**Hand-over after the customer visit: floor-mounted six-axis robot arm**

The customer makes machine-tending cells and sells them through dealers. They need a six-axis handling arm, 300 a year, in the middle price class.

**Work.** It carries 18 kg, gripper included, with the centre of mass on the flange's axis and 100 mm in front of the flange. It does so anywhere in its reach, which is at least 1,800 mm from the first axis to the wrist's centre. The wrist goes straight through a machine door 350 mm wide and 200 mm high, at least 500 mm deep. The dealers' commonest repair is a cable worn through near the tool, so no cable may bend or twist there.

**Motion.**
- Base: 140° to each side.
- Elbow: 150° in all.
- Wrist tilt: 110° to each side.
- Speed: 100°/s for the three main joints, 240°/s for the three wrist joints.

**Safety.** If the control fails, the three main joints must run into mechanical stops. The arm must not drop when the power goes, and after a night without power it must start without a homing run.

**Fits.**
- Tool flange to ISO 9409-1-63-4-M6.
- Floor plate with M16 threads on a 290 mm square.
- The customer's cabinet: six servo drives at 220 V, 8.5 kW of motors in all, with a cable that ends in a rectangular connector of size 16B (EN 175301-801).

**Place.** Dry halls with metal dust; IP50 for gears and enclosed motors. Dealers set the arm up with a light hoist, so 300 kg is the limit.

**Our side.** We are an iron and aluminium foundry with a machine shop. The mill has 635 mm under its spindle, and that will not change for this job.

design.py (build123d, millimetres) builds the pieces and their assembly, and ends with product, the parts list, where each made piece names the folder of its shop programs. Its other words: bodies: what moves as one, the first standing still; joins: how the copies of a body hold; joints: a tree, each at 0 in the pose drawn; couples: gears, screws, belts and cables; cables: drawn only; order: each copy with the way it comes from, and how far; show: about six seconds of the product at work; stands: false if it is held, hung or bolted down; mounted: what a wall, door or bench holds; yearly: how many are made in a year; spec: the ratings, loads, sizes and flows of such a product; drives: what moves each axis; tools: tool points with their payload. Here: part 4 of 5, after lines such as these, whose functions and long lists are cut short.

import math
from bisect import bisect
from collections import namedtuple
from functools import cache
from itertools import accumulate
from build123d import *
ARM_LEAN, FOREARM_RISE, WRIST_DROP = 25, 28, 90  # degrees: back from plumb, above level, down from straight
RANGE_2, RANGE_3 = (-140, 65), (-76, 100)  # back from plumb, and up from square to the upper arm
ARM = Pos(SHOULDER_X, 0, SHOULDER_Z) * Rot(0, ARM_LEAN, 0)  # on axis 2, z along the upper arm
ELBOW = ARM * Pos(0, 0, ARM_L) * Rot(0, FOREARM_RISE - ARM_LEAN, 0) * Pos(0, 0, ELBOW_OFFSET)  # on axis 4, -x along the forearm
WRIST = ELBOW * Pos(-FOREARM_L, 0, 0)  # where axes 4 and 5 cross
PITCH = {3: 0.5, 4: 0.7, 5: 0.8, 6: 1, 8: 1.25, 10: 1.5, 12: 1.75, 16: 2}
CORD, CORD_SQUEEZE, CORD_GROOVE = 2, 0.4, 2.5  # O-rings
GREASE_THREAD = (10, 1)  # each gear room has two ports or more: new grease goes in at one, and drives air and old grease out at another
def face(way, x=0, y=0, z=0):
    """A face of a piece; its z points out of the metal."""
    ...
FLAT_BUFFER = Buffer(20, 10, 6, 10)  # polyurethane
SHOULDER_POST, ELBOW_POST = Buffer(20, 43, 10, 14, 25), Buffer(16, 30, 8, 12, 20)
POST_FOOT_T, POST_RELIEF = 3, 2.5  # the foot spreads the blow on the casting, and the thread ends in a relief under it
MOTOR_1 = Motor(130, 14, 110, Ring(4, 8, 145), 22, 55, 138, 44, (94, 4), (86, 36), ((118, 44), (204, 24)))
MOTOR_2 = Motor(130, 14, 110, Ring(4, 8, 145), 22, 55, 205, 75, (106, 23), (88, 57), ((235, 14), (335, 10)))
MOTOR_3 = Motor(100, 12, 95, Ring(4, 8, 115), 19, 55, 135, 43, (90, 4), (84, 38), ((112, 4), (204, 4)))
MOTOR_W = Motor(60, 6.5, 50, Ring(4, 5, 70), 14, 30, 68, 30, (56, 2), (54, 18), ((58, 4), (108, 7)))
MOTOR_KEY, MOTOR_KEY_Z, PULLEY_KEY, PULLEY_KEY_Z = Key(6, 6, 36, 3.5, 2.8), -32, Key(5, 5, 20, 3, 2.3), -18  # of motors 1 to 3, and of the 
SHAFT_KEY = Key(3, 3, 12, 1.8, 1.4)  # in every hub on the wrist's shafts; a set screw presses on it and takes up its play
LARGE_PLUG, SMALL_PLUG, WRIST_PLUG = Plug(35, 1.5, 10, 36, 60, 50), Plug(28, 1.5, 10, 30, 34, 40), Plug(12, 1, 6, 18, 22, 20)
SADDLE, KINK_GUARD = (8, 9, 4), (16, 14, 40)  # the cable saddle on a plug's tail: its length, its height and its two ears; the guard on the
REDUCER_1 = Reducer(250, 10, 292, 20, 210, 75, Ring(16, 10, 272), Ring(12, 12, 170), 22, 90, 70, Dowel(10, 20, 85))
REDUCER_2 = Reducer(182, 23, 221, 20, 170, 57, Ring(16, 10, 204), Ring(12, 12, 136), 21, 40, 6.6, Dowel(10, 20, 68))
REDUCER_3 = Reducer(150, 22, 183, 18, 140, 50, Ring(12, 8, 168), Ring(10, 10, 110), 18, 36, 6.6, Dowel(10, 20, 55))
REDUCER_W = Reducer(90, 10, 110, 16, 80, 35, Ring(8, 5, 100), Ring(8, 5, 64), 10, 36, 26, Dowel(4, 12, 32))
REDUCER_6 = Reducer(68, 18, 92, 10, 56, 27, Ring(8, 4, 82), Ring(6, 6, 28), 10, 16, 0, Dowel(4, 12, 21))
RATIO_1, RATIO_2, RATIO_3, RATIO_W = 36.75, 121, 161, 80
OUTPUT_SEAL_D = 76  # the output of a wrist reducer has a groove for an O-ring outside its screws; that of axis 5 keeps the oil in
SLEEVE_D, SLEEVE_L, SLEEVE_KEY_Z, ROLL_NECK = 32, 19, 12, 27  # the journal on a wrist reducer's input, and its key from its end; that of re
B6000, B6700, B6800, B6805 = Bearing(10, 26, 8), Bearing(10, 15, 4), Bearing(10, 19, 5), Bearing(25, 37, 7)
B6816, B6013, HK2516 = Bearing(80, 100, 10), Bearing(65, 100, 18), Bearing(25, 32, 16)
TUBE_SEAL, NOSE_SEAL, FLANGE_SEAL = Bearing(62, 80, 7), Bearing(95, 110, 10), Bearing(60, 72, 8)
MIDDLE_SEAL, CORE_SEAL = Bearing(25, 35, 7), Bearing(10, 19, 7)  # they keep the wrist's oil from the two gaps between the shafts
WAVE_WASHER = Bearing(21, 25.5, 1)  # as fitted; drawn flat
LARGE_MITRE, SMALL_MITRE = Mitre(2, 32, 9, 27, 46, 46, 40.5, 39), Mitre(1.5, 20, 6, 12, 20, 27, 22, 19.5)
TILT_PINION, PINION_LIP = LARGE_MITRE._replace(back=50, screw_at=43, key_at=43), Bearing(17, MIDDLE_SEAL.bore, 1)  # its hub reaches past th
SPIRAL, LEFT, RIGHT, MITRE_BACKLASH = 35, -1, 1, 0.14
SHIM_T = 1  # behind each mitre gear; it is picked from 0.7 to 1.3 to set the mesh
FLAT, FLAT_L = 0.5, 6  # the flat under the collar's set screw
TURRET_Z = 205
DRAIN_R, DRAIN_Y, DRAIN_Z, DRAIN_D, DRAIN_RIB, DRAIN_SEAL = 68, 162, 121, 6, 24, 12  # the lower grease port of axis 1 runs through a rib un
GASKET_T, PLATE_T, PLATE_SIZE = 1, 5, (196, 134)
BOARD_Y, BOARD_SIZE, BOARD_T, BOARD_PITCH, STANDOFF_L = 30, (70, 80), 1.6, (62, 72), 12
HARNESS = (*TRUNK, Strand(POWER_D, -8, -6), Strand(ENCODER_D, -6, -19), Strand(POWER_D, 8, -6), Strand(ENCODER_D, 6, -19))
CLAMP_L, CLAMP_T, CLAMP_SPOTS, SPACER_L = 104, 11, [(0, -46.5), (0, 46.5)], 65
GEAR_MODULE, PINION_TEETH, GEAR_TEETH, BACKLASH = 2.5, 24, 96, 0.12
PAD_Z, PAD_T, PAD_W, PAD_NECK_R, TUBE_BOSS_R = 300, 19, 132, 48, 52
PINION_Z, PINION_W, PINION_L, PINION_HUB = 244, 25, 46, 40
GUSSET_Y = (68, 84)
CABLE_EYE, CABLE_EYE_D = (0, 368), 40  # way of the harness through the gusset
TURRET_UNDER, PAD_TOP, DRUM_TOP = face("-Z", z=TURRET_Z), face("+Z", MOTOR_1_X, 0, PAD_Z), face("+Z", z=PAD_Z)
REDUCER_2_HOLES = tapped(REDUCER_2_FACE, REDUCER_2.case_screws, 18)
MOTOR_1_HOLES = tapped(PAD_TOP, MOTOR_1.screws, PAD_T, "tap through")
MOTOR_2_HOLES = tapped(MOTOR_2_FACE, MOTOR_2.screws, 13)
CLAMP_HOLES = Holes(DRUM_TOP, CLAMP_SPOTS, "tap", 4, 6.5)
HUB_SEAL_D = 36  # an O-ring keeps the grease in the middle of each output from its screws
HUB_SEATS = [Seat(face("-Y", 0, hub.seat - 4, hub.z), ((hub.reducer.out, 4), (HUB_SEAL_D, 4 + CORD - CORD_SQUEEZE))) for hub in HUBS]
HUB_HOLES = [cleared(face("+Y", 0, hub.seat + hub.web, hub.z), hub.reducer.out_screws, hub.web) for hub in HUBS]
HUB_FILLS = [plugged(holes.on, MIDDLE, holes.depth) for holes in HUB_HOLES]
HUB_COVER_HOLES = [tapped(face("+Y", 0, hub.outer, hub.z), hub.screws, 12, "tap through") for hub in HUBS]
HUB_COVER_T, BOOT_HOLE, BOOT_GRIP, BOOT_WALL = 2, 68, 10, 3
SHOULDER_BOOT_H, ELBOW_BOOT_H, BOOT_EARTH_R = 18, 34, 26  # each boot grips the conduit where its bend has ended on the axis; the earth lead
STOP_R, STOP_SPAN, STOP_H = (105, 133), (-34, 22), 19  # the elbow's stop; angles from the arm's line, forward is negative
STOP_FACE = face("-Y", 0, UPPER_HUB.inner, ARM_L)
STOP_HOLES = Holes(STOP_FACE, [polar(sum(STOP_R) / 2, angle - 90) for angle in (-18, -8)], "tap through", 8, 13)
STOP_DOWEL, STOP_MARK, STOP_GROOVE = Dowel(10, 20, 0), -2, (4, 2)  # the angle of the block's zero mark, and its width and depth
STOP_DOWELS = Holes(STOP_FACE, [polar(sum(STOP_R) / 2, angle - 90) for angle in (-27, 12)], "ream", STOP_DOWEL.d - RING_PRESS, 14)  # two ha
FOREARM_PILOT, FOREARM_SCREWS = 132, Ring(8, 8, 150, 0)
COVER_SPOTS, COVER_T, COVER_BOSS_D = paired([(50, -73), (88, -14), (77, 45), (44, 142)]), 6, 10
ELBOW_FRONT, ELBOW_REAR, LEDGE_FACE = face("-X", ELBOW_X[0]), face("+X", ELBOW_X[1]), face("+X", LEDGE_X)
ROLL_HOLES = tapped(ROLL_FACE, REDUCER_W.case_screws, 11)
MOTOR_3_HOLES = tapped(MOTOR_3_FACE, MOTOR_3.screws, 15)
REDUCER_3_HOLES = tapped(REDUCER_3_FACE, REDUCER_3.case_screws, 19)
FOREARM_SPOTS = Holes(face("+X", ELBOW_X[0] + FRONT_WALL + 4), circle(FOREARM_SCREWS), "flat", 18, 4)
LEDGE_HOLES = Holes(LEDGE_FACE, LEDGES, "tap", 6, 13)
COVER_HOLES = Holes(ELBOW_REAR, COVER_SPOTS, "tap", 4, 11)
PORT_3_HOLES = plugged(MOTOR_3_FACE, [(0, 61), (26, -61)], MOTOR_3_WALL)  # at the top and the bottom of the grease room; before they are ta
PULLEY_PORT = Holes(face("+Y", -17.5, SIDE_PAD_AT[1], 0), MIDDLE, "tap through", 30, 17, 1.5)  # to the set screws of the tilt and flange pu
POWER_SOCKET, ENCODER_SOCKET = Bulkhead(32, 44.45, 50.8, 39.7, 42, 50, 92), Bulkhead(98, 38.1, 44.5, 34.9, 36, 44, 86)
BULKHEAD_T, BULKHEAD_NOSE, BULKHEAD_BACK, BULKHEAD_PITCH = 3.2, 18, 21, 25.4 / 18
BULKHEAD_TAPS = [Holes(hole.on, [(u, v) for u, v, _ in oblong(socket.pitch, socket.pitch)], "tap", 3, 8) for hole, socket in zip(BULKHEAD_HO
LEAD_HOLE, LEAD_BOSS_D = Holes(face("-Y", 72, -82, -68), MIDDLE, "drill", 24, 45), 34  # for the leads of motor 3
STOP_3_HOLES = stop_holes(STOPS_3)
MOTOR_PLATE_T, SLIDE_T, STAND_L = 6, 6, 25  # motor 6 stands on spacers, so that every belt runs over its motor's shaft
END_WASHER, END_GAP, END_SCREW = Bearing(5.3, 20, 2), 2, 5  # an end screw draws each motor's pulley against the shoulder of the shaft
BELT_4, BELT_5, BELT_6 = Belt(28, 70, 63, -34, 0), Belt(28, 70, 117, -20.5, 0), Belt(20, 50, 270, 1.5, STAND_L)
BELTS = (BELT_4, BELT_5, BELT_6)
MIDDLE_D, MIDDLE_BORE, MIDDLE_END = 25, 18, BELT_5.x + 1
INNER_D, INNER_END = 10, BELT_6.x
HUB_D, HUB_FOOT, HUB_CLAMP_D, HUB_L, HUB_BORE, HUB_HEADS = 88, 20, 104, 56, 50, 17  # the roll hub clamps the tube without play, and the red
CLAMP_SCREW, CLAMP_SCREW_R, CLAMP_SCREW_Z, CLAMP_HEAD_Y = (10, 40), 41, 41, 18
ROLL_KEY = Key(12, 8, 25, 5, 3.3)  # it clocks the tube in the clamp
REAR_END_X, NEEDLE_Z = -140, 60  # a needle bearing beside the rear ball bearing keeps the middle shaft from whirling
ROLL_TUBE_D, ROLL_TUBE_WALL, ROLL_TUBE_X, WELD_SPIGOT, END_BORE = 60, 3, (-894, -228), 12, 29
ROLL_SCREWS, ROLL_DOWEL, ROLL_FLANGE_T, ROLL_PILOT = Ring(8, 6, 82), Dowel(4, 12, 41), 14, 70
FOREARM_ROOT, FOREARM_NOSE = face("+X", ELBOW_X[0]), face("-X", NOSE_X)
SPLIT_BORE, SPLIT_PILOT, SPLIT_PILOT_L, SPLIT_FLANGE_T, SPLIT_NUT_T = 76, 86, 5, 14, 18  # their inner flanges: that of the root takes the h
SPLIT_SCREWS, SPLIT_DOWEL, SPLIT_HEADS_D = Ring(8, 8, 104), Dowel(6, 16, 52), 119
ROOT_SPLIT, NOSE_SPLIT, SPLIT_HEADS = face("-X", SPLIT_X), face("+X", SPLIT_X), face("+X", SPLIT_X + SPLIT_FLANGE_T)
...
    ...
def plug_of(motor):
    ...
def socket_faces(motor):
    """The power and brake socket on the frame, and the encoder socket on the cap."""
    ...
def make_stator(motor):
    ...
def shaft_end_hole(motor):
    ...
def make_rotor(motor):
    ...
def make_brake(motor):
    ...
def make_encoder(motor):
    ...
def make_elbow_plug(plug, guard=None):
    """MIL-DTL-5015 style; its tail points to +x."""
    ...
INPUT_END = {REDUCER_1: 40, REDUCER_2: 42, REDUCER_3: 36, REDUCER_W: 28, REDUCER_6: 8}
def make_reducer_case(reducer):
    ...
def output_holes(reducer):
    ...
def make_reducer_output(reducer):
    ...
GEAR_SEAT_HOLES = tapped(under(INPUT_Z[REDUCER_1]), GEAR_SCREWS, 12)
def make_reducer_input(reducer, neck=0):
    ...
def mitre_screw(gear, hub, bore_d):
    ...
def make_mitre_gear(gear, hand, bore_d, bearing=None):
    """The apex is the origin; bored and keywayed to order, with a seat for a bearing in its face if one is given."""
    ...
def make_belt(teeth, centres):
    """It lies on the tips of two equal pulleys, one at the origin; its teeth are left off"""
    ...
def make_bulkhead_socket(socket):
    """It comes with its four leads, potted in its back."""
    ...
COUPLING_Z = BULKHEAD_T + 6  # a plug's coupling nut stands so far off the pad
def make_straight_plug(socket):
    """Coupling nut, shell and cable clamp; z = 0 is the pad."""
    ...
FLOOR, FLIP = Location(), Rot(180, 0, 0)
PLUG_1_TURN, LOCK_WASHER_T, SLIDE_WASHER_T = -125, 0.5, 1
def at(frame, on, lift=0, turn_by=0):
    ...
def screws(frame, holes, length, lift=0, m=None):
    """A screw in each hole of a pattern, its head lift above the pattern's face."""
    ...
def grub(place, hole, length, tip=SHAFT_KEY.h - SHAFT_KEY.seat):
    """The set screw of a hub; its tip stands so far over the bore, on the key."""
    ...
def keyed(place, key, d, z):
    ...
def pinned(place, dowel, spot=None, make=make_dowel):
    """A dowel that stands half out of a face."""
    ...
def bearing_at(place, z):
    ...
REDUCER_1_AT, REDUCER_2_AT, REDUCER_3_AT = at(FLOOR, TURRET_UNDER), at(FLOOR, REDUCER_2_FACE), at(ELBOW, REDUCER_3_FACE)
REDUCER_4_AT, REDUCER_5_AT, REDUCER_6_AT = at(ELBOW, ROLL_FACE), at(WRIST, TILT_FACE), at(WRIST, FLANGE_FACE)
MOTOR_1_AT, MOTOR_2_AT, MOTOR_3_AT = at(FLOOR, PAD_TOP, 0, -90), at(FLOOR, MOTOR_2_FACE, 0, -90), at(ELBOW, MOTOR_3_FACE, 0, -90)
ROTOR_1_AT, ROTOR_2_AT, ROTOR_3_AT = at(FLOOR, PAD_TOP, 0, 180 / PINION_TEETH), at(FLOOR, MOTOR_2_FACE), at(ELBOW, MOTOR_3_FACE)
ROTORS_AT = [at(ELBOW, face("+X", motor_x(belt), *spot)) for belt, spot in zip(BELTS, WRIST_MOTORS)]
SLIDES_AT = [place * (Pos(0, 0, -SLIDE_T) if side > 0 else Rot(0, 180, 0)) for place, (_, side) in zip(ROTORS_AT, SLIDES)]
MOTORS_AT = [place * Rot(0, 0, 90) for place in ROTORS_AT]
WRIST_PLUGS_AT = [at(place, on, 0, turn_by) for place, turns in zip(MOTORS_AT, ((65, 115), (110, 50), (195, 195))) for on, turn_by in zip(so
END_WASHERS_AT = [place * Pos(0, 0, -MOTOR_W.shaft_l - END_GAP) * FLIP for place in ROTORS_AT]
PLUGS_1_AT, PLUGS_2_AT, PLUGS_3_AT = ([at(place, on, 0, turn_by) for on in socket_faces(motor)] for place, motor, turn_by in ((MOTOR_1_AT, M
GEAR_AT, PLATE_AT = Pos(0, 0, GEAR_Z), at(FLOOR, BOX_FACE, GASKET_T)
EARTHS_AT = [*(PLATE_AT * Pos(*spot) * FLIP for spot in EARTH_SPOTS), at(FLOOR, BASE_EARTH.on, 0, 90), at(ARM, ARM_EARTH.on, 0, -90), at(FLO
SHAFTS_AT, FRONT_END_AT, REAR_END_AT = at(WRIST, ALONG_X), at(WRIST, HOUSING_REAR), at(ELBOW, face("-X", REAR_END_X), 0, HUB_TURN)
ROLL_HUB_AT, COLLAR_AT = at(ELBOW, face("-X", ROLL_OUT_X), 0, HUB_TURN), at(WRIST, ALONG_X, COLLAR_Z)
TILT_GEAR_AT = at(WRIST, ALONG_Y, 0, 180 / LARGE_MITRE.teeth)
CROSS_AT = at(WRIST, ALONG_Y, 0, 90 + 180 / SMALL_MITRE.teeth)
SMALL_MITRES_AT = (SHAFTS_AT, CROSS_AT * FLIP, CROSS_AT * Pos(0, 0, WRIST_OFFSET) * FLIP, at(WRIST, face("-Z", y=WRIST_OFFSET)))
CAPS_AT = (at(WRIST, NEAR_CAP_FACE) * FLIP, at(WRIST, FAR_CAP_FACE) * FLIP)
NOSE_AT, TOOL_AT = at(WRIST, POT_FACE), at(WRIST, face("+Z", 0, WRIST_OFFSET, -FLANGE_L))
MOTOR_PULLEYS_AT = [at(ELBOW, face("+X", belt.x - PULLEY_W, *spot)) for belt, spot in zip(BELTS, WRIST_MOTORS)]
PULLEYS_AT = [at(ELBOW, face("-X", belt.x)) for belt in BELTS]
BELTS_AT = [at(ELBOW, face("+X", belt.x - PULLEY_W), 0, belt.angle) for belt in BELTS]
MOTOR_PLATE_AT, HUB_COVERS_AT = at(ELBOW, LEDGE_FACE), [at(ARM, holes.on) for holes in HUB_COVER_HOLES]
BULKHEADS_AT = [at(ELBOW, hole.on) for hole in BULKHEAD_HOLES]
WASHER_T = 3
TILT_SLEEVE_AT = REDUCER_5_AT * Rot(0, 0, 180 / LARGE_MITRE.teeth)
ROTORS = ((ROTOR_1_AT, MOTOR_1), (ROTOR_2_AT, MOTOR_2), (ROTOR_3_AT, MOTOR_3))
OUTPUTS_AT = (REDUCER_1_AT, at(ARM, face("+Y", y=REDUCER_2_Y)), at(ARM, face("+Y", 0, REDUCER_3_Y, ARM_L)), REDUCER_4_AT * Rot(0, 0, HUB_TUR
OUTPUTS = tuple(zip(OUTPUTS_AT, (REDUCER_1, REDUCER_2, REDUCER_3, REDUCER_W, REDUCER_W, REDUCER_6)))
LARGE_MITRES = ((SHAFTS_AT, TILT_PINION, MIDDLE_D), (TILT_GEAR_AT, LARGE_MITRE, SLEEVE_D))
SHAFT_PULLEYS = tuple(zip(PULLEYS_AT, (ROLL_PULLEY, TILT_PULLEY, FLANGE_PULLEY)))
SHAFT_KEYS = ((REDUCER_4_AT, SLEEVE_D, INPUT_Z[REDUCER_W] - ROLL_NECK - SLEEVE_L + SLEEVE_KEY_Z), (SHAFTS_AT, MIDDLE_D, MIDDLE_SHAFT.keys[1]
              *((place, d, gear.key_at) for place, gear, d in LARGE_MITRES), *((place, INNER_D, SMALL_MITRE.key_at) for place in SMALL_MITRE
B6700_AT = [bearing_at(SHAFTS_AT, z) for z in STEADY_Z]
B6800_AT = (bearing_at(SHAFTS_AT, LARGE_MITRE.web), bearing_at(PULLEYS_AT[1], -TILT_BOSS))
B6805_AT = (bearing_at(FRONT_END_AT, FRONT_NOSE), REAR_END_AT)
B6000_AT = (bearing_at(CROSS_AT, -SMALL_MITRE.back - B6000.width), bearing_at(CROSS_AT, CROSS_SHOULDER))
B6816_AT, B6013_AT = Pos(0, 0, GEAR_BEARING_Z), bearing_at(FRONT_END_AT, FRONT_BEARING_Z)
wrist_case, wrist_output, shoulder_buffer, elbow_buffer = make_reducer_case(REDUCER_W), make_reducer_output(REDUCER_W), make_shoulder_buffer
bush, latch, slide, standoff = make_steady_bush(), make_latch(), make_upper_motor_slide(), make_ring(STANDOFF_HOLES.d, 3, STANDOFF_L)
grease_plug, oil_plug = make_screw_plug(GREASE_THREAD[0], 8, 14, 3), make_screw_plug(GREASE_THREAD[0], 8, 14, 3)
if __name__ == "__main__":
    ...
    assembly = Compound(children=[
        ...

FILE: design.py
        at(FLOOR, DRUM_TOP) * make_cable_clamp(56, [(-strand.right, strand.up) for strand in HARNESS], TUBE_SEAL.bore + 4),  # Turret cable clamp-1
        *screws(FLOOR, CLAMP_HOLES, 16, CLAMP_T),  # Turret clamp screw
        at(FLOOR, face("+Y", CABLE_EYE[0], GUSSET_Y[0], CABLE_EYE[1])) * make_grommet(),  # Grommet-1
        MOTOR_1_AT * make_stator(MOTOR_1),  # Motor 1 stator-1
        ROTOR_1_AT * make_rotor(MOTOR_1),  # Motor 1 rotor-1
        MOTOR_1_AT * make_brake(MOTOR_1),  # Motor 1 brake-1
        MOTOR_1_AT * make_encoder(MOTOR_1),  # Motor 1 encoder-1
        ROTOR_1_AT * Pos(0, 0, PINION_Z - PAD_Z) * make_pinion(),  # Pinion-1
        ROTOR_1_AT * Pos(0, 0, PINION_Z - PAD_Z - WASHER_T) * make_ring(30, 6.6, WASHER_T),  # Pinion washer-1
        ROTOR_1_AT * Pos(0, 0, PINION_Z - PAD_Z - WASHER_T) * FLIP * make_screw(6, 20),  # Pinion screw-1
        *[keyed(place, MOTOR_KEY, motor.shaft, MOTOR_KEY_Z) for place, motor in ROTORS],  # Motor key
        *[place * Pos(0, 0, -3) * make_o_ring(MOTOR_1.pilot) for place in (MOTOR_1_AT, MOTOR_2_AT)],  # Motor O-ring
        *screws(FLOOR, MOTOR_1_HOLES, 25, MOTOR_1.flange),  # Motor 1 screw
        *[place * make_elbow_plug(LARGE_PLUG) for place in PLUGS_1_AT + PLUGS_2_AT[:1]],  # Large plug
        PLUGS_2_AT[1] * make_elbow_plug(LARGE_PLUG, KINK_GUARD),  # Guarded plug-1

        MOTOR_2_AT * make_stator(MOTOR_2),  # Motor 2 stator-1
        ROTOR_2_AT * make_rotor(MOTOR_2),  # Motor 2 rotor-1
        MOTOR_2_AT * make_brake(MOTOR_2),  # Motor 2 brake-1
        MOTOR_2_AT * make_encoder(MOTOR_2),  # Motor 2 encoder-1
        *screws(FLOOR, MOTOR_2_HOLES, 25, MOTOR_2.flange),  # Motor 2 screw
        REDUCER_2_AT * make_reducer_case(REDUCER_2),  # Reducer 2 case-1
        OUTPUTS_AT[1] * make_reducer_output(REDUCER_2),  # Reducer 2 output-1
        REDUCER_2_AT * make_reducer_input(REDUCER_2),  # Reducer 2 input-1
        REDUCER_2_AT * Pos(0, 0, -5) * make_o_ring(REDUCER_2.spigot),  # Reducer 2 O-ring-1
        REDUCER_2_AT * Pos(0, 0, INPUT_END[REDUCER_2]) * make_screw(6, 50),  # Input 2 screw-1
        *screws(FLOOR, REDUCER_2_HOLES, 35, REDUCER_2.flange_t),  # Reducer 2 case screw
        ARM * make_upper_arm(),  # Upper arm-1
        *[at(ARM, seat.on, -(seat.steps[0][1] + seat.steps[1][1]) / 2) * make_o_ring(HUB_SEAL_D) for seat in HUB_SEATS],  # Hub O-ring
        *screws(ARM, HUB_HOLES[0], 35, m=REDUCER_2.out_screws.m),  # Shoulder screw
        *screws(ARM, HUB_HOLES[1], 30, m=REDUCER_3.out_screws.m),  # Elbow screw
        *[at(ARM, fill.on) * grease_plug for fill in HUB_FILLS],  # Grease plug
        HUB_COVERS_AT[0] * make_shoulder_cover(),  # Shoulder cover-1
        HUB_COVERS_AT[1] * make_elbow_cover(),  # Elbow cover-1
        *[screw for holes in HUB_COVER_HOLES for screw in screws(ARM, holes, 12, HUB_COVER_T)],  # Hub cover screw
        ARM * make_conduit(),  # Conduit-1
        HUB_COVERS_AT[0] * make_cable_boot(SHOULDER_BOOT_H, (BOOT_EARTH_R, 0)),  # Cable boot-1
        HUB_COVERS_AT[1] * make_cable_boot(ELBOW_BOOT_H),  # Tall cable boot-1
        at(ARM, STOP_FACE) * make_elbow_stop(),  # Elbow stop-1
        *[pinned(at(ARM, STOP_FACE), STOP_DOWEL, spot) for spot in STOP_DOWELS.spots],  # Stop dowel
        *screws(ARM, STOP_HOLES, 20, STOP_H - STOP_SINK),  # Stop screw

        ELBOW * make_elbow_housing(),  # Elbow housing-1
        *[at(ELBOW, holes.on) * elbow_buffer for holes in STOP_3_HOLES],  # Elbow buffer
        REDUCER_3_AT * make_reducer_case(REDUCER_3),  # Reducer 3 case-1
        OUTPUTS_AT[2] * make_reducer_output(REDUCER_3),  # Reducer 3 output-1
        REDUCER_3_AT * make_reducer_input(REDUCER_3),  # Reducer 3 input-1
        REDUCER_3_AT * Pos(0, 0, -5) * make_o_ring(REDUCER_3.spigot),  # Reducer 3 O-ring-1
        REDUCER_3_AT * Pos(0, 0, INPUT_END[REDUCER_3]) * make_screw(6, 80),  # Input 3 screw-1
        *screws(ELBOW, REDUCER_3_HOLES, 35, REDUCER_3.flange_t),  # Reducer 3 case screw
        MOTOR_3_AT * make_stator(MOTOR_3),  # Motor 3 stator-1
        ROTOR_3_AT * make_rotor(MOTOR_3),  # Motor 3 rotor-1
        MOTOR_3_AT * make_brake(MOTOR_3),  # Motor 3 brake-1
        MOTOR_3_AT * make_encoder(MOTOR_3),  # Motor 3 encoder-1
        MOTOR_3_AT * Pos(0, 0, -3) * make_o_ring(MOTOR_3.pilot),  # Motor 3 O-ring-1
        *screws(ELBOW, MOTOR_3_HOLES, 25, MOTOR_3.flange),  # Motor 3 screw
        *[place * make_elbow_plug(SMALL_PLUG) for place in PLUGS_3_AT],  # Small plug
        *[at(ELBOW, PORT_3_HOLES.on, -9) * Pos(*spot) * make_pipe_plug(GREASE_THREAD[0], 8) for spot in PORT_3_HOLES.spots],  # Pipe plug
        BULKHEADS_AT[0] * make_bulkhead_socket(POWER_SOCKET),  # Trunk power socket-1
        BULKHEADS_AT[1] * make_bulkhead_socket(ENCODER_SOCKET),  # Trunk encoder socket-1
        *[screw for holes in BULKHEAD_TAPS for screw in screws(ELBOW, holes, 10, BULKHEAD_T)],  # Trunk socket screw
        BULKHEADS_AT[0] * make_straight_plug(POWER_SOCKET),  # Trunk power plug-1
        BULKHEADS_AT[1] * make_straight_plug(ENCODER_SOCKET),  # Trunk encoder plug-1
        at(ELBOW, PULLEY_PORT.on) * make_screw_plug(PULLEY_PORT.d, 10, 36, 6),  # Port plug-1
        at(ELBOW, CLAMP_PORT) * make_screw_plug(ACCESS_HOLE.d, 10, 29, 6),  # Access plug-1
        at(ELBOW, LEAD_HOLE.on) * make_lead_bush(),  # Lead bush-1
        at(ELBOW, ELBOW_REAR) * make_rear_gasket(),  # Rear gasket-1
        at(ELBOW, ELBOW_REAR, GASKET_T) * make_rear_cover(),  # Rear cover-1
        *screws(ELBOW, COVER_HOLES, 16, GASKET_T + COVER_T),  # Rear cover screw

        MOTOR_PLATE_AT * make_motor_plate(),  # Motor plate-1
        *screws(ELBOW, LEDGE_HOLES, 16, MOTOR_PLATE_T),  # Motor plate screw
        *[place * slide for place in SLIDES_AT[:2]],  # Upper motor slide
        SLIDES_AT[2] * make_lower_motor_slide(),  # Lower motor slide-1
        *[MOTOR_PLATE_AT * Pos(*spot, MOTOR_PLATE_T) * make_ring(10, 5.3, STAND_L) for spot in LOWER_TAPS.spots],  # Slide spacer
        *[MOTOR_PLATE_AT * Pos(*spot, MOTOR_PLATE_T + belt.stand + SLIDE_T) * make_ring(10, 5.3, SLIDE_WASHER_T) for belt, spots in zip(BELTS, SLIDE_SPOTS) for spot in spots],  # Slide washer
        *screws(MOTOR_PLATE_AT, UPPER_TAPS, 12, SLIDE_T + SLIDE_WASHER_T),  # Slide screw
        *screws(MOTOR_PLATE_AT, LOWER_TAPS, 40, STAND_L + SLIDE_T + SLIDE_WASHER_T),  # Lower slide screw
        *[place * make_stator(MOTOR_W) for place in MOTORS_AT],  # Wrist motor stator
        *[place * make_rotor(MOTOR_W) for place in ROTORS_AT],  # Wrist motor rotor
        *[place * make_brake(MOTOR_W) for place in MOTORS_AT],  # Wrist motor brake
        *[place * make_encoder(MOTOR_W) for place in MOTORS_AT],  # Wrist motor encoder
        *[screw for place in ROTORS_AT for screw in screws(place, SLIDE_TAPS, 12, MOTOR_W.flange - SLIDE_T)],  # Wrist motor screw
        *[place * make_elbow_plug(WRIST_PLUG) for place in WRIST_PLUGS_AT],  # Wrist plug
        *[keyed(place, PULLEY_KEY, MOTOR_W.shaft, PULLEY_KEY_Z) for place in ROTORS_AT],  # Pulley key
        *[place * make_ring(END_WASHER.outside, END_WASHER.bore, END_WASHER.width) for place in END_WASHERS_AT],  # Pulley washer
        *[place * Pos(0, 0, END_WASHER.width) * make_screw(END_SCREW, 12) for place in END_WASHERS_AT],  # Pulley screw
        MOTOR_PULLEYS_AT[0] * make_motor_pulley_4(),  # Motor pulley 4-1
        MOTOR_PULLEYS_AT[1] * make_motor_pulley_5(),  # Motor pulley 5-1
        MOTOR_PULLEYS_AT[2] * make_motor_pulley_6(),  # Motor pulley 6-1
        PULLEYS_AT[0] * make_roll_pulley(),  # Roll pulley-1
        PULLEYS_AT[1] * make_tilt_pulley(),  # Tilt pulley-1
        PULLEYS_AT[2] * make_flange_pulley(),  # Flange pulley-1
        *[keyed(place, SHAFT_KEY, d, z) for place, d, z in SHAFT_KEYS],  # Shaft key
        *[grub(place, wheel.screws[0], 5) for place, wheel in SHAFT_PULLEYS],  # Pulley set screw
        *[place * make_belt(BELT_4.teeth, BELT_4.centres) for place in BELTS_AT[:2]],  # Long belt
        BELTS_AT[2] * make_belt(BELT_6.teeth, BELT_6.centres),  # Short belt-1

        *[place * wrist_case for place in (REDUCER_4_AT, REDUCER_5_AT)],  # Wrist reducer case
        *[place * wrist_output for place in OUTPUTS_AT[3:5]],  # Wrist reducer output
        *[pinned(place * Pos(0, 0, reducer.out_z) * FLIP, reducer.dowel, make=make_diamond_pin) for place, reducer in OUTPUTS[3:]],  # Wrist dowel
        REDUCER_4_AT * make_reducer_input(REDUCER_W, ROLL_NECK),  # Roll wave generator-1
        TILT_SLEEVE_AT * make_reducer_input(REDUCER_W),  # Wave generator-1
        *[place * Pos(0, 0, -5) * make_o_ring(REDUCER_W.spigot) for place in (REDUCER_4_AT, REDUCER_5_AT)],  # Wrist reducer O-ring
        *screws(ELBOW, ROLL_HOLES, 25, REDUCER_W.flange_t),  # Reducer 4 case screw
        ROLL_HUB_AT * make_roll_hub(),  # Roll hub-1
        *screws(ROLL_HUB_AT, ROLL_HUB_HOLES, 25, m=REDUCER_W.out_screws.m),  # Roll hub screw
        at(ROLL_HUB_AT, CLAMP_SEAT) * make_screw(*CLAMP_SCREW),  # Roll clamp screw-1
        ELBOW * make_forearm(),  # Forearm-1
        *screws(ELBOW, FOREARM_SPOTS, 35, -FOREARM_SPOTS.depth, FOREARM_SCREWS.m),  # Forearm screw
        ELBOW * make_forearm_nose(),  # Forearm nose-1
        pinned(at(ELBOW, NOSE_SPLIT), SPLIT_DOWEL),  # Forearm dowel-1
        *screws(ELBOW, SPLIT_TAPS, 30, SPLIT_FLANGE_T),  # Forearm nose screw
        at(ELBOW, VENT_HOLE.on) * make_screw_plug(VENT_HOLE.d, 6, 23, 11),  # Vent plug-1
        REAR_END_AT * make_roll_tube_rear_end(),  # Roll tube rear end-1
        at(ELBOW, ALONG_X, ROLL_TUBE_X[0]) * make_roll_tube(),  # Roll tube-1
        FRONT_END_AT * make_roll_tube_front_end(),  # Roll tube front end-1
        FRONT_END_AT * Pos(0, 0, FRONT_CORD_Z) * make_o_ring(ROLL_PILOT),  # Roll tube O-ring-1
        keyed(REAR_END_AT, ROLL_KEY, HUB_BORE, REAR_KEY_Z),  # Roll key-1
        B6013_AT * make_inner_ring(B6013),  # Nose bearing inner-1
        B6013_AT * make_outer_ring(B6013),  # Nose bearing outer-1
        at(ELBOW, FOREARM_NOSE, -1) * FLIP * make_lip_seal(NOSE_SEAL),  # Nose seal-1
        SHAFTS_AT * make_middle_shaft(),  # Middle shaft-1
        *[place * make_inner_ring(B6805) for place in B6805_AT],  # Middle bearing inner
        *[place * make_outer_ring(B6805) for place in B6805_AT],  # Middle bearing outer
        bearing_at(REAR_END_AT, NEEDLE_Z) * make_needle_bearing(HK2516),  # Needle bearing-1
        FRONT_END_AT * Pos(0, 0, MIDDLE_SEAL_Z) * FLIP * make_lip_seal(MIDDLE_SEAL),  # Middle seal-1
        SHAFTS_AT * Pos(0, 0, CORE_SEAT_Z) * FLIP * make_lip_seal(CORE_SEAL),  # Core seal-1
        COLLAR_AT * make_shaft_collar(),  # Shaft collar-1
        grub(COLLAR_AT, COLLAR_SCREW, 6, -FLAT),  # Collar set screw-1
        SHAFTS_AT * make_inner_shaft(),  # Inner shaft-1
        *[place * bush for place in B6700_AT],  # Steady bush
        *[place * make_inner_ring(B6700) for place in B6700_AT],  # Steady bearing inner
        *[place * make_outer_ring(B6700) for place in B6700_AT],  # Steady bearing outer
        *[place * make_inner_ring(B6800) for place in B6800_AT],  # Core bearing inner
        *[place * make_outer_ring(B6800) for place in B6800_AT],  # Core bearing outer

        WRIST * make_wrist_housing(),  # Wrist housing-1
        *screws(WRIST, ROLL_END_HOLES, 25, ROLL_FLANGE_T),  # Wrist housing screw
        pinned(FRONT_END_AT, ROLL_DOWEL, make=make_diamond_pin),  # Wrist dowel
        *[place * oil_plug for place in (at(WRIST, WRIST_PORT), at(CAPS_AT[1], CAP_PORT.on))],  # Oil plug
        SHAFTS_AT * make_mitre_gear(TILT_PINION, LEFT, MIDDLE_D, B6800),  # Tilt pinion-1
        TILT_GEAR_AT * make_mitre_gear(LARGE_MITRE, RIGHT, SLEEVE_D),  # Tilt gear-1
        *[place * make_mitre_gear(SMALL_MITRE, LEFT, INNER_D) for place in SMALL_MITRES_AT[::3]],  # Left mitre gear
        *[place * make_mitre_gear(SMALL_MITRE, RIGHT, INNER_D) for place in SMALL_MITRES_AT[1:3]],  # Right mitre gear
        SHAFTS_AT * Pos(0, 0, TILT_PINION.back - SHIM_T) * make_ring(30, MIDDLE_D + 0.1, SHIM_T),  # Pinion shim-1
        TILT_GEAR_AT * Pos(0, 0, LARGE_MITRE.back - SHIM_T) * make_ring(38, SLEEVE_D + 0.1, SHIM_T),  # Tilt gear shim-1
        *[place * Pos(0, 0, SMALL_MITRE.back - SHIM_T) * make_ring(14, INNER_D + 0.1, SHIM_T) for place in SMALL_MITRES_AT],  # Mitre shim
        *[grub(place, mitre_screw(gear, gear.hub, d), 5) for place, gear, d in LARGE_MITRES],  # Tilt gear set screw
        *[grub(place, mitre_screw(SMALL_MITRE, SMALL_MITRE.hub, INNER_D), 4) for place in SMALL_MITRES_AT],  # Mitre set screw
        *screws(WRIST, TILT_HOLES, 25, REDUCER_W.flange_t),  # Reducer 5 case screw
        CROSS_AT * make_cross_shaft(),  # Cross shaft-1
        *[place * make_inner_ring(B6000) for place in B6000_AT],  # Cross bearing inner
        *[place * make_outer_ring(B6000) for place in B6000_AT],  # Cross bearing outer
        CROSS_AT * Pos(0, 0, CROSS_BEARING_Y) * make_ring(WAVE_WASHER.outside, WAVE_WASHER.bore, WAVE_WASHER.width),  # Wave washer-1
        CAPS_AT[0] * make_bearing_cap(),  # Bearing cap-1
        CAPS_AT[1] * make_plain_cap(),  # Plain cap-1

        *[place * Pos(0, 0, CAP_GROOVE[1] + CORD_GROOVE / 2) * make_o_ring(CAP_SPIGOT) for place in CAPS_AT],  # Cap O-ring
        *[screw for holes in (NEAR_CAP_HOLES, FAR_CAP_HOLES) for screw in screws(WRIST, holes, 10, CAP_T - CAP_HOLES[1].depth)],  # Cap screw
        REDUCER_5_AT * Pos(0, 0, REDUCER_W.out_z - (CORD - CORD_SQUEEZE) / 2) * make_o_ring(OUTPUT_SEAL_D),  # Output O-ring-1
        WRIST * make_tilting_body(),  # Tilting body-1
        *screws(WRIST, TILT_WEB_HOLES, 16, m=REDUCER_W.out_screws.m),  # Tilting body screw
        REDUCER_6_AT * make_reducer_case(REDUCER_6),  # Reducer 6 case-1
        REDUCER_6_AT * make_reducer_output(REDUCER_6),  # Reducer 6 output-1
        REDUCER_6_AT * make_reducer_input(REDUCER_6),  # Reducer 6 input-1
        REDUCER_6_AT * Pos(0, 0, -5) * make_o_ring(REDUCER_6.spigot),  # Reducer 6 O-ring-1
        *screws(WRIST, FLANGE_HOLES, 16, REDUCER_6.flange_t),  # Reducer 6 case screw
        NOSE_AT * make_nose_ring(),  # Nose ring-1
        *screws(WRIST, NOSE_RING_HOLES, 12, NOSE_RING[0][1] - NOSE_HOLES[1].depth),  # Nose ring screw
        NOSE_AT * Pos(0, 0, NOSE_L - FLANGE_SEAL_IN) * FLIP * make_lip_seal(FLANGE_SEAL),  # Flange seal-1
        TOOL_AT * make_tool_flange(),  # Tool flange-1
        *screws(TOOL_AT, TOOL_HOLES[0], 40, -TOOL_SINK, REDUCER_6.out_screws.m),  # Tool flange screw
    ])


# ================================================================ product
def point(frame, x=0, y=0, z=0):
    return [round(v, 3) for v in (frame * Pos(x, y, z)).position]


def way(frame, x=0, y=0, z=0):
    return [round(v, 6) for v in (frame * Pos(x, y, z)).position - frame.position]


def copies(name, count, first=1):
    return [f"{name}-{k}" for k in range(first, first + count)]


def one(*names):
    return [name if name[-2:-1] == "-" else f"{name}-1" for name in names]


def made(material, finish, *names):
    return {name: {"folder": name.lower().replace(" ", "_"), "material": material, "finish": finish} for name in names}


def bought(what, finish, grams, material="steel", **more):
    return {"bought": what, "finish": finish, "material": material, "grams": grams, **more}


def female(*patterns):
    return [{"male": False, "d": holes.d, "pitch": holes.pitch or PITCH[holes.d], "from": point(holes.on.location, *spot), "to": point(holes.on.location, *spot, -holes.depth)} for holes in patterns for spot in holes.spots]


def thread(d, pitch, length, male=True, place=FLOOR):
    return [{"male": male, "d": d, "pitch": pitch, "from": point(place), "to": point(place, z=length)}]


def plug_thread(plug, **more):
    return thread(plug.thread, plug.pitch, plug.grip, **more)


def buffer_piece(buffer, grams):
    return bought(f"polyurethane buffer {buffer.d} x {buffer.high}, 90 Shore A, with stud M{buffer.m}", "#efe9d8 plastic", grams, "TPU", threads=thread(buffer.m, PITCH[buffer.m], -buffer.stud))


def bulkhead_pieces(name, what, socket, socket_grams, plug_grams):
    ends = (("socket", "receptacle with gasket", socket_grams), ("plug", "straight plug with cable clamp", plug_grams))
    return {f"{name} {end}": bought(f"{what}, {kind}", BLACK, grams, "aluminium", threads=thread(socket.thread, round(BULKHEAD_PITCH, 3), BULKHEAD_T + BULKHEAD_NOSE - COUPLING_Z, end == "socket", Pos(0, 0, COUPLING_Z)))
            for end, kind, grams in ends}


def motor_pieces(name, what, motor, kg):
    sockets = [plug_thread(plug_of(motor), place=on.location) for on in socket_faces(motor)]
    on_stator, end_hole = motor.sockets[0][0] < motor.stator_l, female(shaft_end_hole(motor))
    return {f"{name} stator": bought(what, BLACK, round(580 * kg), threads=sockets[0] * on_stator), f"{name} rotor": bought(what, "steel", round(220 * kg), threads=end_hole),
            f"{name} brake": bought(what, BLACK, round(160 * kg), threads=sockets[0] * (not on_stator)), f"{name} encoder": bought(what, BLACK, round(40 * kg), threads=sockets[1])}


def reducer_pieces(names, what, reducer, kg):
    threads = ([], female(*output_holes(reducer)), female(GEAR_SEAT_HOLES) * (reducer is REDUCER_1))
    return {name: bought(what, "steel", round(share * kg), threads=holes) for name, share, holes in zip(names, (465, 500, 35) if reducer.bore < 10 else (440, 480, 80), threads)}


def mitre_piece(gear, hand, bore_d, grams):
    what = f"hardened and ground spiral mitre gear, module {gear.module}, {gear.teeth} teeth, {SPIRAL} degrees {hand} hand, bore {bore_d} with keyway"
    return bought(what, "steel", grams, threads=female(mitre_screw(gear, gear.hub, bore_d)))


def bearing_pieces(name, what, grams):
    return {f"{name} inner": bought(what, "steel", round(0.35 * grams)), f"{name} outer": bought(what, "steel", round(0.65 * grams))}


def o_ring(outside):
    return {"bought": f"ORING {outside - 2 * CORD}x{CORD}", "material": "rubber NBR"}


WHITE, BLACK = "#f4f4f2 paint", "#1b1b1d paint"
CONNECTOR = "heavy-duty connector EN 175301-801 size 16B, 400 V, with hood, two latches and four modules: three with 3 contacts of 40 A and 4 of 10 A, one with 25 of 4 A"
WRIST_REDUCER = "hollow strain wave reducer size 25, 82 N m, ratio 80, with crossed-roller bearing, oil-tight seals and keyed input sleeve"
# Screws are of class 12.9, the plated ones 8.8. Screws and set screws go in with thread-locking compound, but for the earth screws, which have lock washers.
SCREWS = {"M3x6": ["Board screw"], "M3x10": ["Trunk socket screw"], "M3x12": ["Nose ring screw"], "M4x6": ["Earth screw"], "M4x8": ["Socket screw"], "M4x10": ["Cap screw"],
          "M4x16": ["Rear cover screw", "Reducer 6 case screw", "Turret clamp screw"], "M4x80": ["Base clamp screw"], "M5x12": ["Connector plate screw", "Hub cover screw", "Wrist motor screw", "Slide screw", "Pulley screw"],
          "M5x16": ["Cable tube screw", "Tilting body screw"], "M5x25": ["Reducer 4 case screw", "Reducer 5 case screw", "Roll hub screw"], "M5x40": ["Lower slide screw"], "M6x16": ["Motor plate screw"], "M6x20": ["Pinion screw"],
          "M6x25": ["Wrist housing screw"], "M6x30": ["Centre gear screw"], "M6x40": ["Tool flange screw"], "M6x50": ["Input 2 screw"], "M6x80": ["Input 3 screw"], "M8x20": ["Stop screw"],
          "M8x25": ["Motor 1 screw", "Motor 2 screw", "Motor 3 screw"], "M8x30": ["Forearm nose screw"], "M8x35": ["Reducer 3 case screw", "Forearm screw"], "M10x30": ["Elbow screw"], "M10x35": ["Reducer 1 case screw", "Reducer 2 case screw"],
          "M10x40": ["Roll clamp screw"], "M12x35": ["Deck screw", "Shoulder screw"]}
PLATED = ("Stop screw", "Cap screw", "Nose ring screw", "Rear cover screw", "Hub cover screw", "Connector plate screw", "Socket screw", "Trunk socket screw", "Earth screw")
PIECES = {
    **made("ductile iron", WHITE, "Base", "Turret", "Upper arm"),
    **made("aluminium A356", WHITE, "Elbow housing", "Forearm", "Forearm nose", "Wrist housing", "Tilting body"),
    **made("aluminium 6061-T6", WHITE, "Bearing cap", "Plain cap", "Nose ring"),
    **made("aluminium 6061-T6", "aluminium", "Motor plate", "Upper motor slide", "Lower motor slide", "Motor pulley 4", "Motor pulley 5", "Motor pulley 6", "Roll pulley", "Tilt pulley", "Flange pulley"),
    **made("aluminium 5052-H32", WHITE, "Rear cover"),
    **made("steel DC01", WHITE, "Connector plate", "Shoulder cover", "Elbow cover"),
    **made("rubber NBR", "black rubber", "Connector gasket", "Rear gasket", "Steady bush"),
    **made("case-hardening steel 16MnCr5", "steel", "Pinion"),
    **made("alloy steel 42CrMo4", "steel", "Centre gear", "Cross shaft"),
    **made("steel C45", "blackened steel", "Cable tube", "Roll hub", "Shaft collar", "Tool flange"),
    **made("steel C45", WHITE, "Elbow stop"),
    **made("structural steel S355", "steel", "Roll tube", "Roll tube front end", "Roll tube rear end"),
    **made("hardened shaft steel", "steel", "Middle shaft", "Inner shaft"),
    **made("structural steel S355", "blackened steel", "Stop dog"),
    **{name: {**made("aluminium 1050-H14", "aluminium", name)[name], "threads": thread(post.m, PITCH[post.m], POST_RELIEF - post.stud, place=Pos(0, 0, -POST_RELIEF))}
       for name, post in (("Shoulder buffer", SHOULDER_POST), ("Elbow buffer", ELBOW_POST))},
    **made("FR4", "green", "Battery board"),
    **motor_pieces("Motor 1", "AC servo motor 220 V 2 kW, 130 frame, 6.4 N m, 3000 rpm, with shaft seal, 24 V brake and 17-bit absolute encoder", MOTOR_1, 8.5),
    **motor_pieces("Motor 2", "AC servo motor 220 V 3.8 kW, 130 frame, 15 N m, 2500 rpm, with shaft seal, 24 V brake and 17-bit absolute encoder", MOTOR_2, 15.5),
    **motor_pieces("Motor 3", "AC servo motor 220 V 1.5 kW, 100 frame, 4.8 N m, 3000 rpm (5000 at most), with shaft seal, 24 V brake and 17-bit absolute encoder", MOTOR_3, 5.6),
    **motor_pieces("Wrist motor", "AC servo motor 220 V 400 W, 60 frame, 1.27 N m, 3000 rpm (5000 at most), with 24 V brake and 17-bit absolute encoder", MOTOR_W, 1.5),
    **reducer_pieces(("Reducer 1 case", "Reducer 1 carrier", "Reducer 1 input"), "hollow cycloidal reducer 1200 N m, ratio 36.75, with main bearings, seal and grease passage", REDUCER_1, 19.5),
    **reducer_pieces(("Reducer 2 case", "Reducer 2 output", "Reducer 2 input"), "cycloidal reducer size 125, 1225 N m, ratio 121, with main bearings, seal and input gear", REDUCER_2, 14),
    **reducer_pieces(("Reducer 3 case", "Reducer 3 output", "Reducer 3 input"), "cycloidal reducer size 60, 600 N m, ratio 161, with main bearings, seal and input gear", REDUCER_3, 8.9),
    **reducer_pieces(("Wrist reducer case", "Wrist reducer output", "Wave generator"), WRIST_REDUCER, REDUCER_W, 1.9),
    "Roll wave generator": bought(WRIST_REDUCER, "steel", 255),
    **reducer_pieces(("Reducer 6 case", "Reducer 6 output", "Reducer 6 input"), "strain wave reducer size 20, 44 N m, ratio 80, with input shaft, crossed-roller bearing and oil-tight seal", REDUCER_6, 1.1),
    **bearing_pieces("Gear bearing", "ball bearing 6816, 80 x 100 x 10", 150),
    **bearing_pieces("Steady bearing", "ball bearing 6700-2Z, 10 x 15 x 4", 3),
    "Needle bearing": bought("sealed needle bearing HK2516-2RS, 25 x 32 x 16", "steel", 27),
    **bearing_pieces("Nose bearing", "ball bearing 6013-2RS, 65 x 100 x 18", 430),
    **{f"{name} {ring}": {"bought": f"BEARING {size}"} for name, size in (("Middle bearing", 6805), ("Core bearing", 6800), ("Cross bearing", 6000)) for ring in ("inner", "outer")},
    **{f"{name} seal": bought(f"radial shaft seal DIN 3760 {seal.bore} x {seal.outside} x {seal.width}", "black rubber", grams, "rubber NBR")
       for name, seal, grams in (("Tube", TUBE_SEAL, 20), ("Nose", NOSE_SEAL, 20), ("Flange", FLANGE_SEAL, 20), ("Middle", MIDDLE_SEAL, 6), ("Core", CORE_SEAL, 2))},
    "Reducer 1 O-ring": o_ring(REDUCER_1.spigot), "Reducer 2 O-ring": o_ring(REDUCER_2.spigot), "Reducer 3 O-ring": o_ring(REDUCER_3.spigot), "Wrist reducer O-ring": o_ring(REDUCER_W.spigot),
    "Reducer 6 O-ring": o_ring(REDUCER_6.spigot), "Motor O-ring": o_ring(MOTOR_1.pilot), "Motor 3 O-ring": o_ring(MOTOR_3.pilot), "Cap O-ring": o_ring(CAP_SPIGOT),
    "Tube O-ring": o_ring(REDUCER_1.bore), "Hub O-ring": o_ring(HUB_SEAL_D), "Roll tube O-ring": o_ring(ROLL_PILOT), "Drain O-ring": o_ring(DRAIN_SEAL), "Output O-ring": o_ring(OUTPUT_SEAL_D),
    "Tilt pinion": mitre_piece(TILT_PINION, "left", MIDDLE_D, 260), "Tilt gear": mitre_piece(LARGE_MITRE, "right", SLEEVE_D, 180),
    "Left mitre gear": mitre_piece(SMALL_MITRE, "left", INNER_D, 35), "Right mitre gear": mitre_piece(SMALL_MITRE, "right", INNER_D, 35),
    "Long belt": bought("timing belt HTD 280-5M-9", "black rubber", 10, "rubber CR"),
    "Short belt": bought("timing belt HTD 200-5M-9", "black rubber", 7, "rubber CR"),
    **{f"{name} key": bought(f"parallel key DIN 6885 A {key.w} x {key.h} x {key.length}", "steel", grams)
       for name, key, grams in (("Motor", MOTOR_KEY, 10), ("Roll", ROLL_KEY, 17), ("Pulley", PULLEY_KEY, 3.7), ("Shaft", SHAFT_KEY, 0.8))},
    **{f"{name} dowel": bought(f"hardened diamond locating pin {dowel.d} x {dowel.length}, shank m6, head g6", "steel", grams) for name, dowel, grams in (("Output", REDUCER_1.dowel, 10), ("Wrist", ROLL_DOWEL, 1))},
    "Forearm dowel": {"bought": f"ISO2338 {SPLIT_DOWEL.d}x{SPLIT_DOWEL.length}"},
    "Stop dowel": bought(f"hardened dowel pin ISO 8734 {STOP_DOWEL.d} m6 x {STOP_DOWEL.length}", "steel", 12),
    "Base buffer": buffer_piece(FLAT_BUFFER, 9),
    "Pinion shim": bought("shim ring 25 x 30 x 1", "steel", 1.7), "Tilt gear shim": bought("shim ring 32 x 38 x 1", "steel", 2.5), "Mitre shim": bought("shim ring 10 x 14 x 1", "steel", 0.6),
    "Wave washer": bought("wave spring washer for a bearing of 26, free height 2.5, 60 N at a height of 1", "steel", 0.4, "spring steel"),
    "Pulley washer": bought("shaft end washer 5.3 x 20 x 2", "steel", 4.6),
    "Pinion washer": bought("shaft end washer 6.6 x 30 x 3", "steel", 16),
    "Slide washer": {"bought": "ISO7089 M5"},
    "Spacer": bought(f"spacer sleeve 4.3 x 8 x {SPACER_L}", "aluminium", 6.3, "aluminium"),
    "Slide spacer": bought(f"spacer sleeve 5.3 x 10 x {STAND_L}", "zinc steel", 11),
    "Standoff": {"bought": f"STANDOFF M3x{STANDOFF_L}"},
    "Grease plug": bought("screw plug DIN 908 M10 x 1 with captive sealing ring", "zinc steel", 7, threads=thread(*GREASE_THREAD, -8)),
    "Oil plug": bought("magnetic screw plug DIN 908 M10 x 1 with captive sealing ring", "zinc steel", 8, threads=thread(*GREASE_THREAD, -8)),
    "Pipe plug": bought("pipe plug DIN 906 M10 x 1", "zinc steel", 4, threads=thread(*GREASE_THREAD, -8)),
    "Vent plug": bought("vent plug M12 x 1", WHITE, 14, "aluminium", threads=thread(VENT_HOLE.d, VENT_HOLE.pitch, -6)),
    "Access plug": bought("screw plug DIN 908 M24 x 1.5 with captive sealing ring", "zinc steel", 50, threads=thread(ACCESS_HOLE.d, ACCESS_HOLE.pitch, -10)),
    "Port plug": bought("screw plug DIN 908 M30 x 1.5 with captive sealing ring", "zinc steel", 80, threads=thread(PULLEY_PORT.d, PULLEY_PORT.pitch, -10)),
    "Grommet": bought("rubber grommet for a hole of 40, bore 29", "black rubber", 17, "rubber NBR"),
    "Cable boot": bought("rubber cable boot for a hole of 68, a conduit of 34.5 and a lead of 4", "black rubber", 20, "rubber NBR"),
    "Tall cable boot": bought("conical rubber cable boot for a hole of 68 and a conduit of 34.5", "black rubber", 24, "rubber NBR"),
    "Conduit": bought("flexible corrugated cable conduit NW 29, polyurethane, 34.5 x 29, 855 long", "black rubber", 85, "TPU"),
    "Base cable clamp": bought("split cable clamp frame 104 x 36 with elastic inserts for cables of 15, 11, 2 x 14 and 2 x 6, strain relief", "black plastic", 45, "PA6"),
    "Turret cable clamp": bought("split cable clamp frame 104 x 56 with elastic inserts for cables of 15, 11, 2 x 14 and 2 x 6, strain relief", "black plastic", 60, "PA6"),
    "Lead bush": bought("rubber cable bush for a hole of 24 and leads of 12 and 6", "black rubber", 7, "rubber NBR"),
    "Large plug": bought("keyed circular elbow plug, shell 22, 500 V 46 A", BLACK, 150, "aluminium", threads=plug_thread(LARGE_PLUG, male=False)),
    "Guarded plug": bought("keyed circular elbow plug, shell 22, with kink guard", BLACK, 160, "aluminium", threads=plug_thread(LARGE_PLUG, male=False)),
    "Small plug": bought("keyed circular elbow plug, shell 18, 500 V 23 A", BLACK, 95, "aluminium", threads=plug_thread(SMALL_PLUG, male=False)),
    "Wrist plug": bought("keyed circular elbow plug M12, 250 V 12 A, for cable of 6 to 10", "black plastic", 22, "PA6", threads=plug_thread(WRIST_PLUG, male=False)),
    "Socket": bought(CONNECTOR, "#8e9092 paint", 330, "aluminium"), "Hood": bought(CONNECTOR, "#8e9092 paint", 380, "aluminium"), "Latch": bought(CONNECTOR, "zinc steel", 25),
    **bulkhead_pieces("Trunk power", "keyed circular connector MIL-DTL-5015 28-11, 500 V, 4 contacts of 23 A and 18 of 13 A", POWER_SOCKET, 110, 190),
    **bulkhead_pieces("Trunk encoder", "keyed and screened circular connector MIL-DTL-5015 24-28, 24 contacts", ENCODER_SOCKET, 85, 150),
    "Earth lug": bought("ring terminal M4 for 2.5 mm2", "tin", 1.2, "copper"),
    "Earth lock washer": bought("serrated lock washer DIN 6798 A 4.3", "zinc steel", 0.1),
    **{name: {"bought": f"ISO4762 {size}", **({"finish": "zinc steel"} if name in PLATED else {})} for size, names in SCREWS.items() for name in names},
    **{f"{name} set screw": {"bought": f"ISO4026 M4x{length}"} for name, length in (("Pulley", 5), ("Collar", 6), ("Tilt gear", 5), ("Mitre", 4))},
}


def motor_parts(name, k=1, parts=("stator", "brake", "encoder")):
    return [f"{name} {part}-{k}" for part in parts]


def whole_motor(name, k=1):
    return motor_parts(name, k, ("stator", "rotor", "brake", "encoder"))


def rings(name, k=1):
    return [f"{name} inner-{k}", f"{name} outer-{k}"]


# On the inner shaft, the cross shaft and reducer 6. The cross shaft has two of one hand, one driven and one driving, so that their thrusts always sum toward the cap's bearing.
MITRE_GEARS = ("Left mitre gear-1", "Right mitre gear-1", "Right mitre gear-2", "Left mitre gear-2")


def mitre_parts(k):
    return [f"Mitre shim-{k}", f"Shaft key-{k + 5}", MITRE_GEARS[k - 1], f"Mitre set screw-{k}"]


def earth_parts(k):
    return [f"Earth lock washer-{k}", f"Earth lug-{k}", f"Earth lock washer-{k + len(EARTHS_AT)}", f"Earth screw-{k}"]


BODIES = {
    "base": one("Base"),
    "turret": one("Turret", "Reducer 1 case", "Reducer 1 O-ring", "Gear bearing outer", "Tube seal", "Stop dog", "Turret cable clamp", "Grommet", "Reducer 2 case", "Reducer 2 O-ring") + motor_parts("Motor 1") + motor_parts("Motor 2")
    + copies("Reducer 1 case screw", 16) + copies("Reducer 2 case screw", 16) + copies("Motor 1 screw", 4) + copies("Motor 2 screw", 4) + copies("Motor O-ring", 2) + copies("Large plug", 3) + one("Guarded plug")
    + copies("Grease plug", 3) + copies("Turret clamp screw", 2) + copies("Shoulder buffer", 2) + earth_parts(5),
    "centre gear": one("Centre gear", "Reducer 1 input", "Gear bearing inner") + copies("Centre gear screw", 6),
    "rotor 1": one("Motor 1 rotor", "Pinion", "Pinion washer", "Pinion screw", "Motor key-1"),
    "rotor 2": one("Motor 2 rotor", "Reducer 2 input", "Input 2 screw", "Motor key-2"),
    "upper arm": one("Upper arm", "Reducer 2 output", "Reducer 3 output", "Shoulder cover", "Elbow cover", "Elbow stop", "Conduit", "Cable boot", "Tall cable boot") + copies("Shoulder screw", 12) + copies("Elbow screw", 10) + copies("Grease plug", 2, 4)
    + copies("Hub cover screw", 12) + copies("Hub O-ring", 2) + copies("Stop screw", 2) + copies("Stop dowel", 2) + copies("Output dowel", 2, 2)
    + earth_parts(4),
    "rotor 3": one("Motor 3 rotor", "Reducer 3 input", "Input 3 screw", "Motor key-3"),
    "forearm": one("Elbow housing", "Forearm", "Forearm nose", "Forearm dowel", "Reducer 3 case", "Reducer 3 O-ring", "Motor 3 O-ring", "Lead bush", "Rear gasket", "Rear cover", "Motor plate", "Short belt",
                   "Trunk power socket", "Trunk power plug", "Trunk encoder socket", "Trunk encoder plug", "Port plug", "Access plug",
                   "Lower motor slide", "Wrist reducer case", "Wrist reducer O-ring", "Vent plug", "Nose bearing outer", "Nose seal") + motor_parts("Motor 3") + [part for k in (1, 2, 3) for part in motor_parts("Wrist motor", k)]
    + copies("Reducer 3 case screw", 12) + copies("Motor 3 screw", 4) + copies("Small plug", 2) + copies("Upper motor slide", 2) + copies("Slide screw", 6) + copies("Slide washer", 10) + copies("Rear cover screw", 8) + copies("Motor plate screw", 4)
    + copies("Wrist motor screw", 12) + copies("Trunk socket screw", 8) + copies("Long belt", 2) + copies("Reducer 4 case screw", 8) + copies("Forearm screw", 8) + copies("Forearm nose screw", 8)
    + copies("Lower slide screw", 4) + copies("Slide spacer", 4) + copies("Wrist plug", 6) + copies("Pipe plug", 2, 2) + copies("Elbow buffer", 2),
    **{f"rotor {k + 3}": one(f"Wrist motor rotor-{k}", f"Motor pulley {k + 3}", f"Pulley key-{k}", f"Pulley washer-{k}", f"Pulley screw-{k}") for k in (1, 2, 3)},
    "wave 4": one("Roll wave generator", "Roll pulley", "Shaft key-1", "Pulley set screw-1"),
    "wrist": one("Wrist housing", "Roll tube", "Roll tube front end", "Roll tube rear end", "Roll tube O-ring", "Roll key", "Roll hub", "Roll clamp screw", "Wrist reducer output-1", "Nose bearing inner", "Wrist reducer case-2",
                 "Wrist reducer O-ring-2", "Bearing cap", "Cap O-ring-1", "Cross bearing outer-1", "Needle bearing", "Middle seal", "Wrist dowel-1", "Wrist dowel-4", "Oil plug-1")
    + copies("Roll hub screw", 8) + copies("Wrist housing screw", 8) + copies("Middle bearing outer", 2) + copies("Reducer 5 case screw", 8) + copies("Cap screw", 3),
    "middle shaft": one("Middle shaft", "Tilt pinion", "Pinion shim", "Shaft key-4", "Tilt gear set screw-1", "Shaft collar", "Collar set screw", "Tilt pulley", "Shaft key-2", "Pulley set screw-2", "Core seal")
    + copies("Middle bearing inner", 2) + copies("Core bearing outer", 2) + copies("Steady bush", 3) + copies("Steady bearing outer", 3),
    "wave 5": one("Wave generator", "Tilt gear", "Tilt gear shim", "Shaft key-5", "Tilt gear set screw-2"),
    "inner shaft": one("Inner shaft", *mitre_parts(1), "Flange pulley", "Shaft key-3", "Pulley set screw-3") + copies("Steady bearing inner", 3) + copies("Core bearing inner", 2),
    "tilting body": one("Tilting body", "Wrist reducer output-2", "Output O-ring", "Plain cap", "Cap O-ring-2", "Cross bearing outer-2", "Wave washer", "Reducer 6 case", "Reducer 6 O-ring", "Nose ring", "Flange seal", "Wrist dowel-2", "Oil plug-2")
    + copies("Cap screw", 3, 4) + copies("Tilting body screw", 8) + copies("Reducer 6 case screw", 8) + copies("Nose ring screw", 4),
    "cross shaft": one("Cross shaft", *mitre_parts(2), *mitre_parts(3)) + copies("Cross bearing inner", 2),
    "wave 6": one("Reducer 6 input", *mitre_parts(4)),
    "flange": one("Tool flange", "Reducer 6 output", "Wrist dowel-3") + copies("Tool flange screw", 6),
}

UP, DOWN, FAR, NEAR, BACK, FRONT = [0, 0, 1], [0, 0, -1], [0, 1, 0], [0, -1, 0], [1, 0, 0], [-1, 0, 0]
REARWARD, FORWARD, ABOVE, BELOW = way(ELBOW, x=1), way(ELBOW, x=-1), way(ELBOW, z=1), way(ELBOW, z=-1)
ELBOW_BEND = FOREARM_RISE - ARM_LEAN


def hinge(name, on, moves, centre, axis, *limits):
    return {"name": name, "type": "hinge", "on": on, "moves": moves, "at": centre, "axis": axis, **({"range": list(limits)} if limits else {})}


def runs(body, on, centre, axis):
    return hinge(body, on, body, centre, axis)


JOINTS = [
    hinge("axis 1", "base", "turret", [0, 0, TURRET_Z], UP, -165, 165),
    hinge("axis 2", "turret", "upper arm", point(REDUCER_2_AT), FAR, *(end - ARM_LEAN for end in RANGE_2)),
    hinge("axis 3", "upper arm", "forearm", point(REDUCER_3_AT), FAR, *(end - ELBOW_BEND for end in RANGE_3)),
    hinge("axis 4", "forearm", "wrist", point(REDUCER_4_AT), REARWARD, -180, 180),
    hinge("axis 5", "wrist", "tilting body", point(REDUCER_5_AT), FAR, WRIST_DROP - 125, WRIST_DROP + 125),
    hinge("axis 6", "tilting body", "flange", point(REDUCER_6_AT), ABOVE, -360, 360),
    runs("centre gear", "turret", point(GEAR_AT), UP), runs("rotor 1", "turret", point(ROTOR_1_AT), UP), runs("rotor 2", "turret", point(ROTOR_2_AT), FAR), runs("rotor 3", "forearm", point(ROTOR_3_AT), FAR),
    *[runs(f"rotor {k}", "forearm", point(place), REARWARD) for k, place in enumerate(ROTORS_AT, 4)],
    runs("wave 4", "forearm", point(REDUCER_4_AT), REARWARD), runs("middle shaft", "wrist", point(B6805_AT[0]), REARWARD),
    runs("inner shaft", "wrist", point(PULLEYS_AT[2]), REARWARD),
    runs("wave 5", "wrist", point(REDUCER_5_AT), FAR), runs("cross shaft", "tilting body", point(B6000_AT[1]), FAR), runs("wave 6", "tilting body", point(REDUCER_6_AT), ABOVE),
]


def couple(follows, drive, ratio, *between, **more):
    return {"follows": follows, "drive": drive, "between": one(*between), **({"ratio": ratio} if ratio else {}), **more}


# The wrist is coupled. Each motor turns by the sum of what the axes ask, and the controller works it out; in size,
#   motor 5 = 80 x axis 5 and 1 x axis 4;  motor 6 = 80 x axis 6, 1 x axis 5 and 1 x axis 4.
COUPLES = [
    couple("centre gear", "axis 1", RATIO_1, "Reducer 1 input", "Reducer 1 case", unit=True),
    couple("rotor 1", "centre gear", -GEAR_TEETH / PINION_TEETH, "Pinion", "Centre gear"),
    couple("rotor 2", "axis 2", RATIO_2, "Reducer 2 input", "Reducer 2 output", unit=True),
    couple("rotor 3", "axis 3", -RATIO_3, "Reducer 3 input", "Reducer 3 case", unit=True),
    couple("wave 4", "axis 4", -RATIO_W, "Roll wave generator", "Wrist reducer output-1", unit=True),
    couple("rotor 4", "wave 4", None, "Motor pulley 4", "Roll pulley", belt="Long belt-1"),
    couple("wave 5", "axis 5", -RATIO_W, "Wave generator", "Wrist reducer output-2", unit=True),
    couple("middle shaft", "wave 5", -1, "Tilt pinion", "Tilt gear"),
    couple("rotor 5", "middle shaft", None, "Motor pulley 5", "Tilt pulley", belt="Long belt-2"),
    couple("wave 6", "axis 6", -RATIO_W, "Reducer 6 input", "Reducer 6 output", unit=True),
    couple("cross shaft", "wave 6", -1, *MITRE_GEARS[2:]),
    couple("inner shaft", "cross shaft", 1, *MITRE_GEARS[:2]),
    couple("rotor 6", "inner shaft", None, "Motor pulley 6", "Flange pulley", belt="Short belt-1"),
]


def drive(joint, name, k, rated, peak, speed, **more):
    return {"joint": joint, "by": motor_parts(name, k, ("stator", "rotor")), "rated": rated, "peak": peak, "speed": speed, "brake": True, **more}


# Motor torque x ratio x efficiency (0.8 cycloidal, 0.65 through the wrist), or the reducer's rating where that is less. Motor 6 turns with axis 4 as well as with axis 5
DRIVES = [drive("axis 1", "Motor 1", 1, 750, 2250, 122), drive("axis 2", "Motor 2", 1, 1225, 3060, 124), drive("axis 3", "Motor 3", 1, 600, 1500, 148), drive("axis 4", "Wrist motor", 1, 65, 178, 275),
          drive("axis 5", "Wrist motor", 2, 65, 178, 275, **{"with": "axis 4"}), drive("axis 6", "Wrist motor", 3, 44, 96, 375, **{"with": "axis 5"})]

PRESSED = [("Gear bearing inner", "Centre gear"), ("Tube seal", "Turret"), ("Stop dog", "Turret"), ("Nose seal", "Forearm nose"), ("Flange seal", "Nose ring"), ("Nose bearing outer", "Forearm nose"), ("Forearm dowel", "Forearm nose"),
           ("Middle bearing outer-1", "Roll tube front end"), ("Middle seal", "Roll tube front end"), ("Middle bearing outer-2", "Roll tube rear end"), ("Needle bearing", "Roll tube rear end"),
           ("Core bearing outer-1", "Tilt pinion"), ("Core bearing outer-2", "Tilt pulley"), ("Core seal", "Middle shaft"), ("Cross bearing outer-1", "Bearing cap"), ("Lead bush", "Elbow housing"),
           ("Conduit", "Cable boot"), ("Conduit", "Tall cable boot"),
           *[(post, "Connector plate") for post in copies("Standoff", 4)], *[(bush, "Middle shaft") for bush in copies("Steady bush", 3)], *[(dowel, "Upper arm") for dowel in copies("Stop dowel", 2)],
           *zip(copies("Output dowel", 3), ("Base", "Upper arm", "Upper arm")),
           *zip(copies("Wrist dowel", 4), ("Roll hub", "Tilting body", "Tool flange", "Wrist housing"))]
JOINS = ([[*one(*pair), "press"] for pair in PRESSED] + [["Roll hub-1", "Roll tube rear end-1", "clamp"]]
         + [[*one(end, "Roll tube"), "weld"] for end in ("Roll tube front end", "Roll tube rear end")]  # TIG all round; the rear end is ground after it, true to the front journal
         + [[*one(*pair), "snap"] for pair in (("Cable boot", "Shoulder cover"), ("Tall cable boot", "Elbow cover"), ("Grommet", "Turret"))])
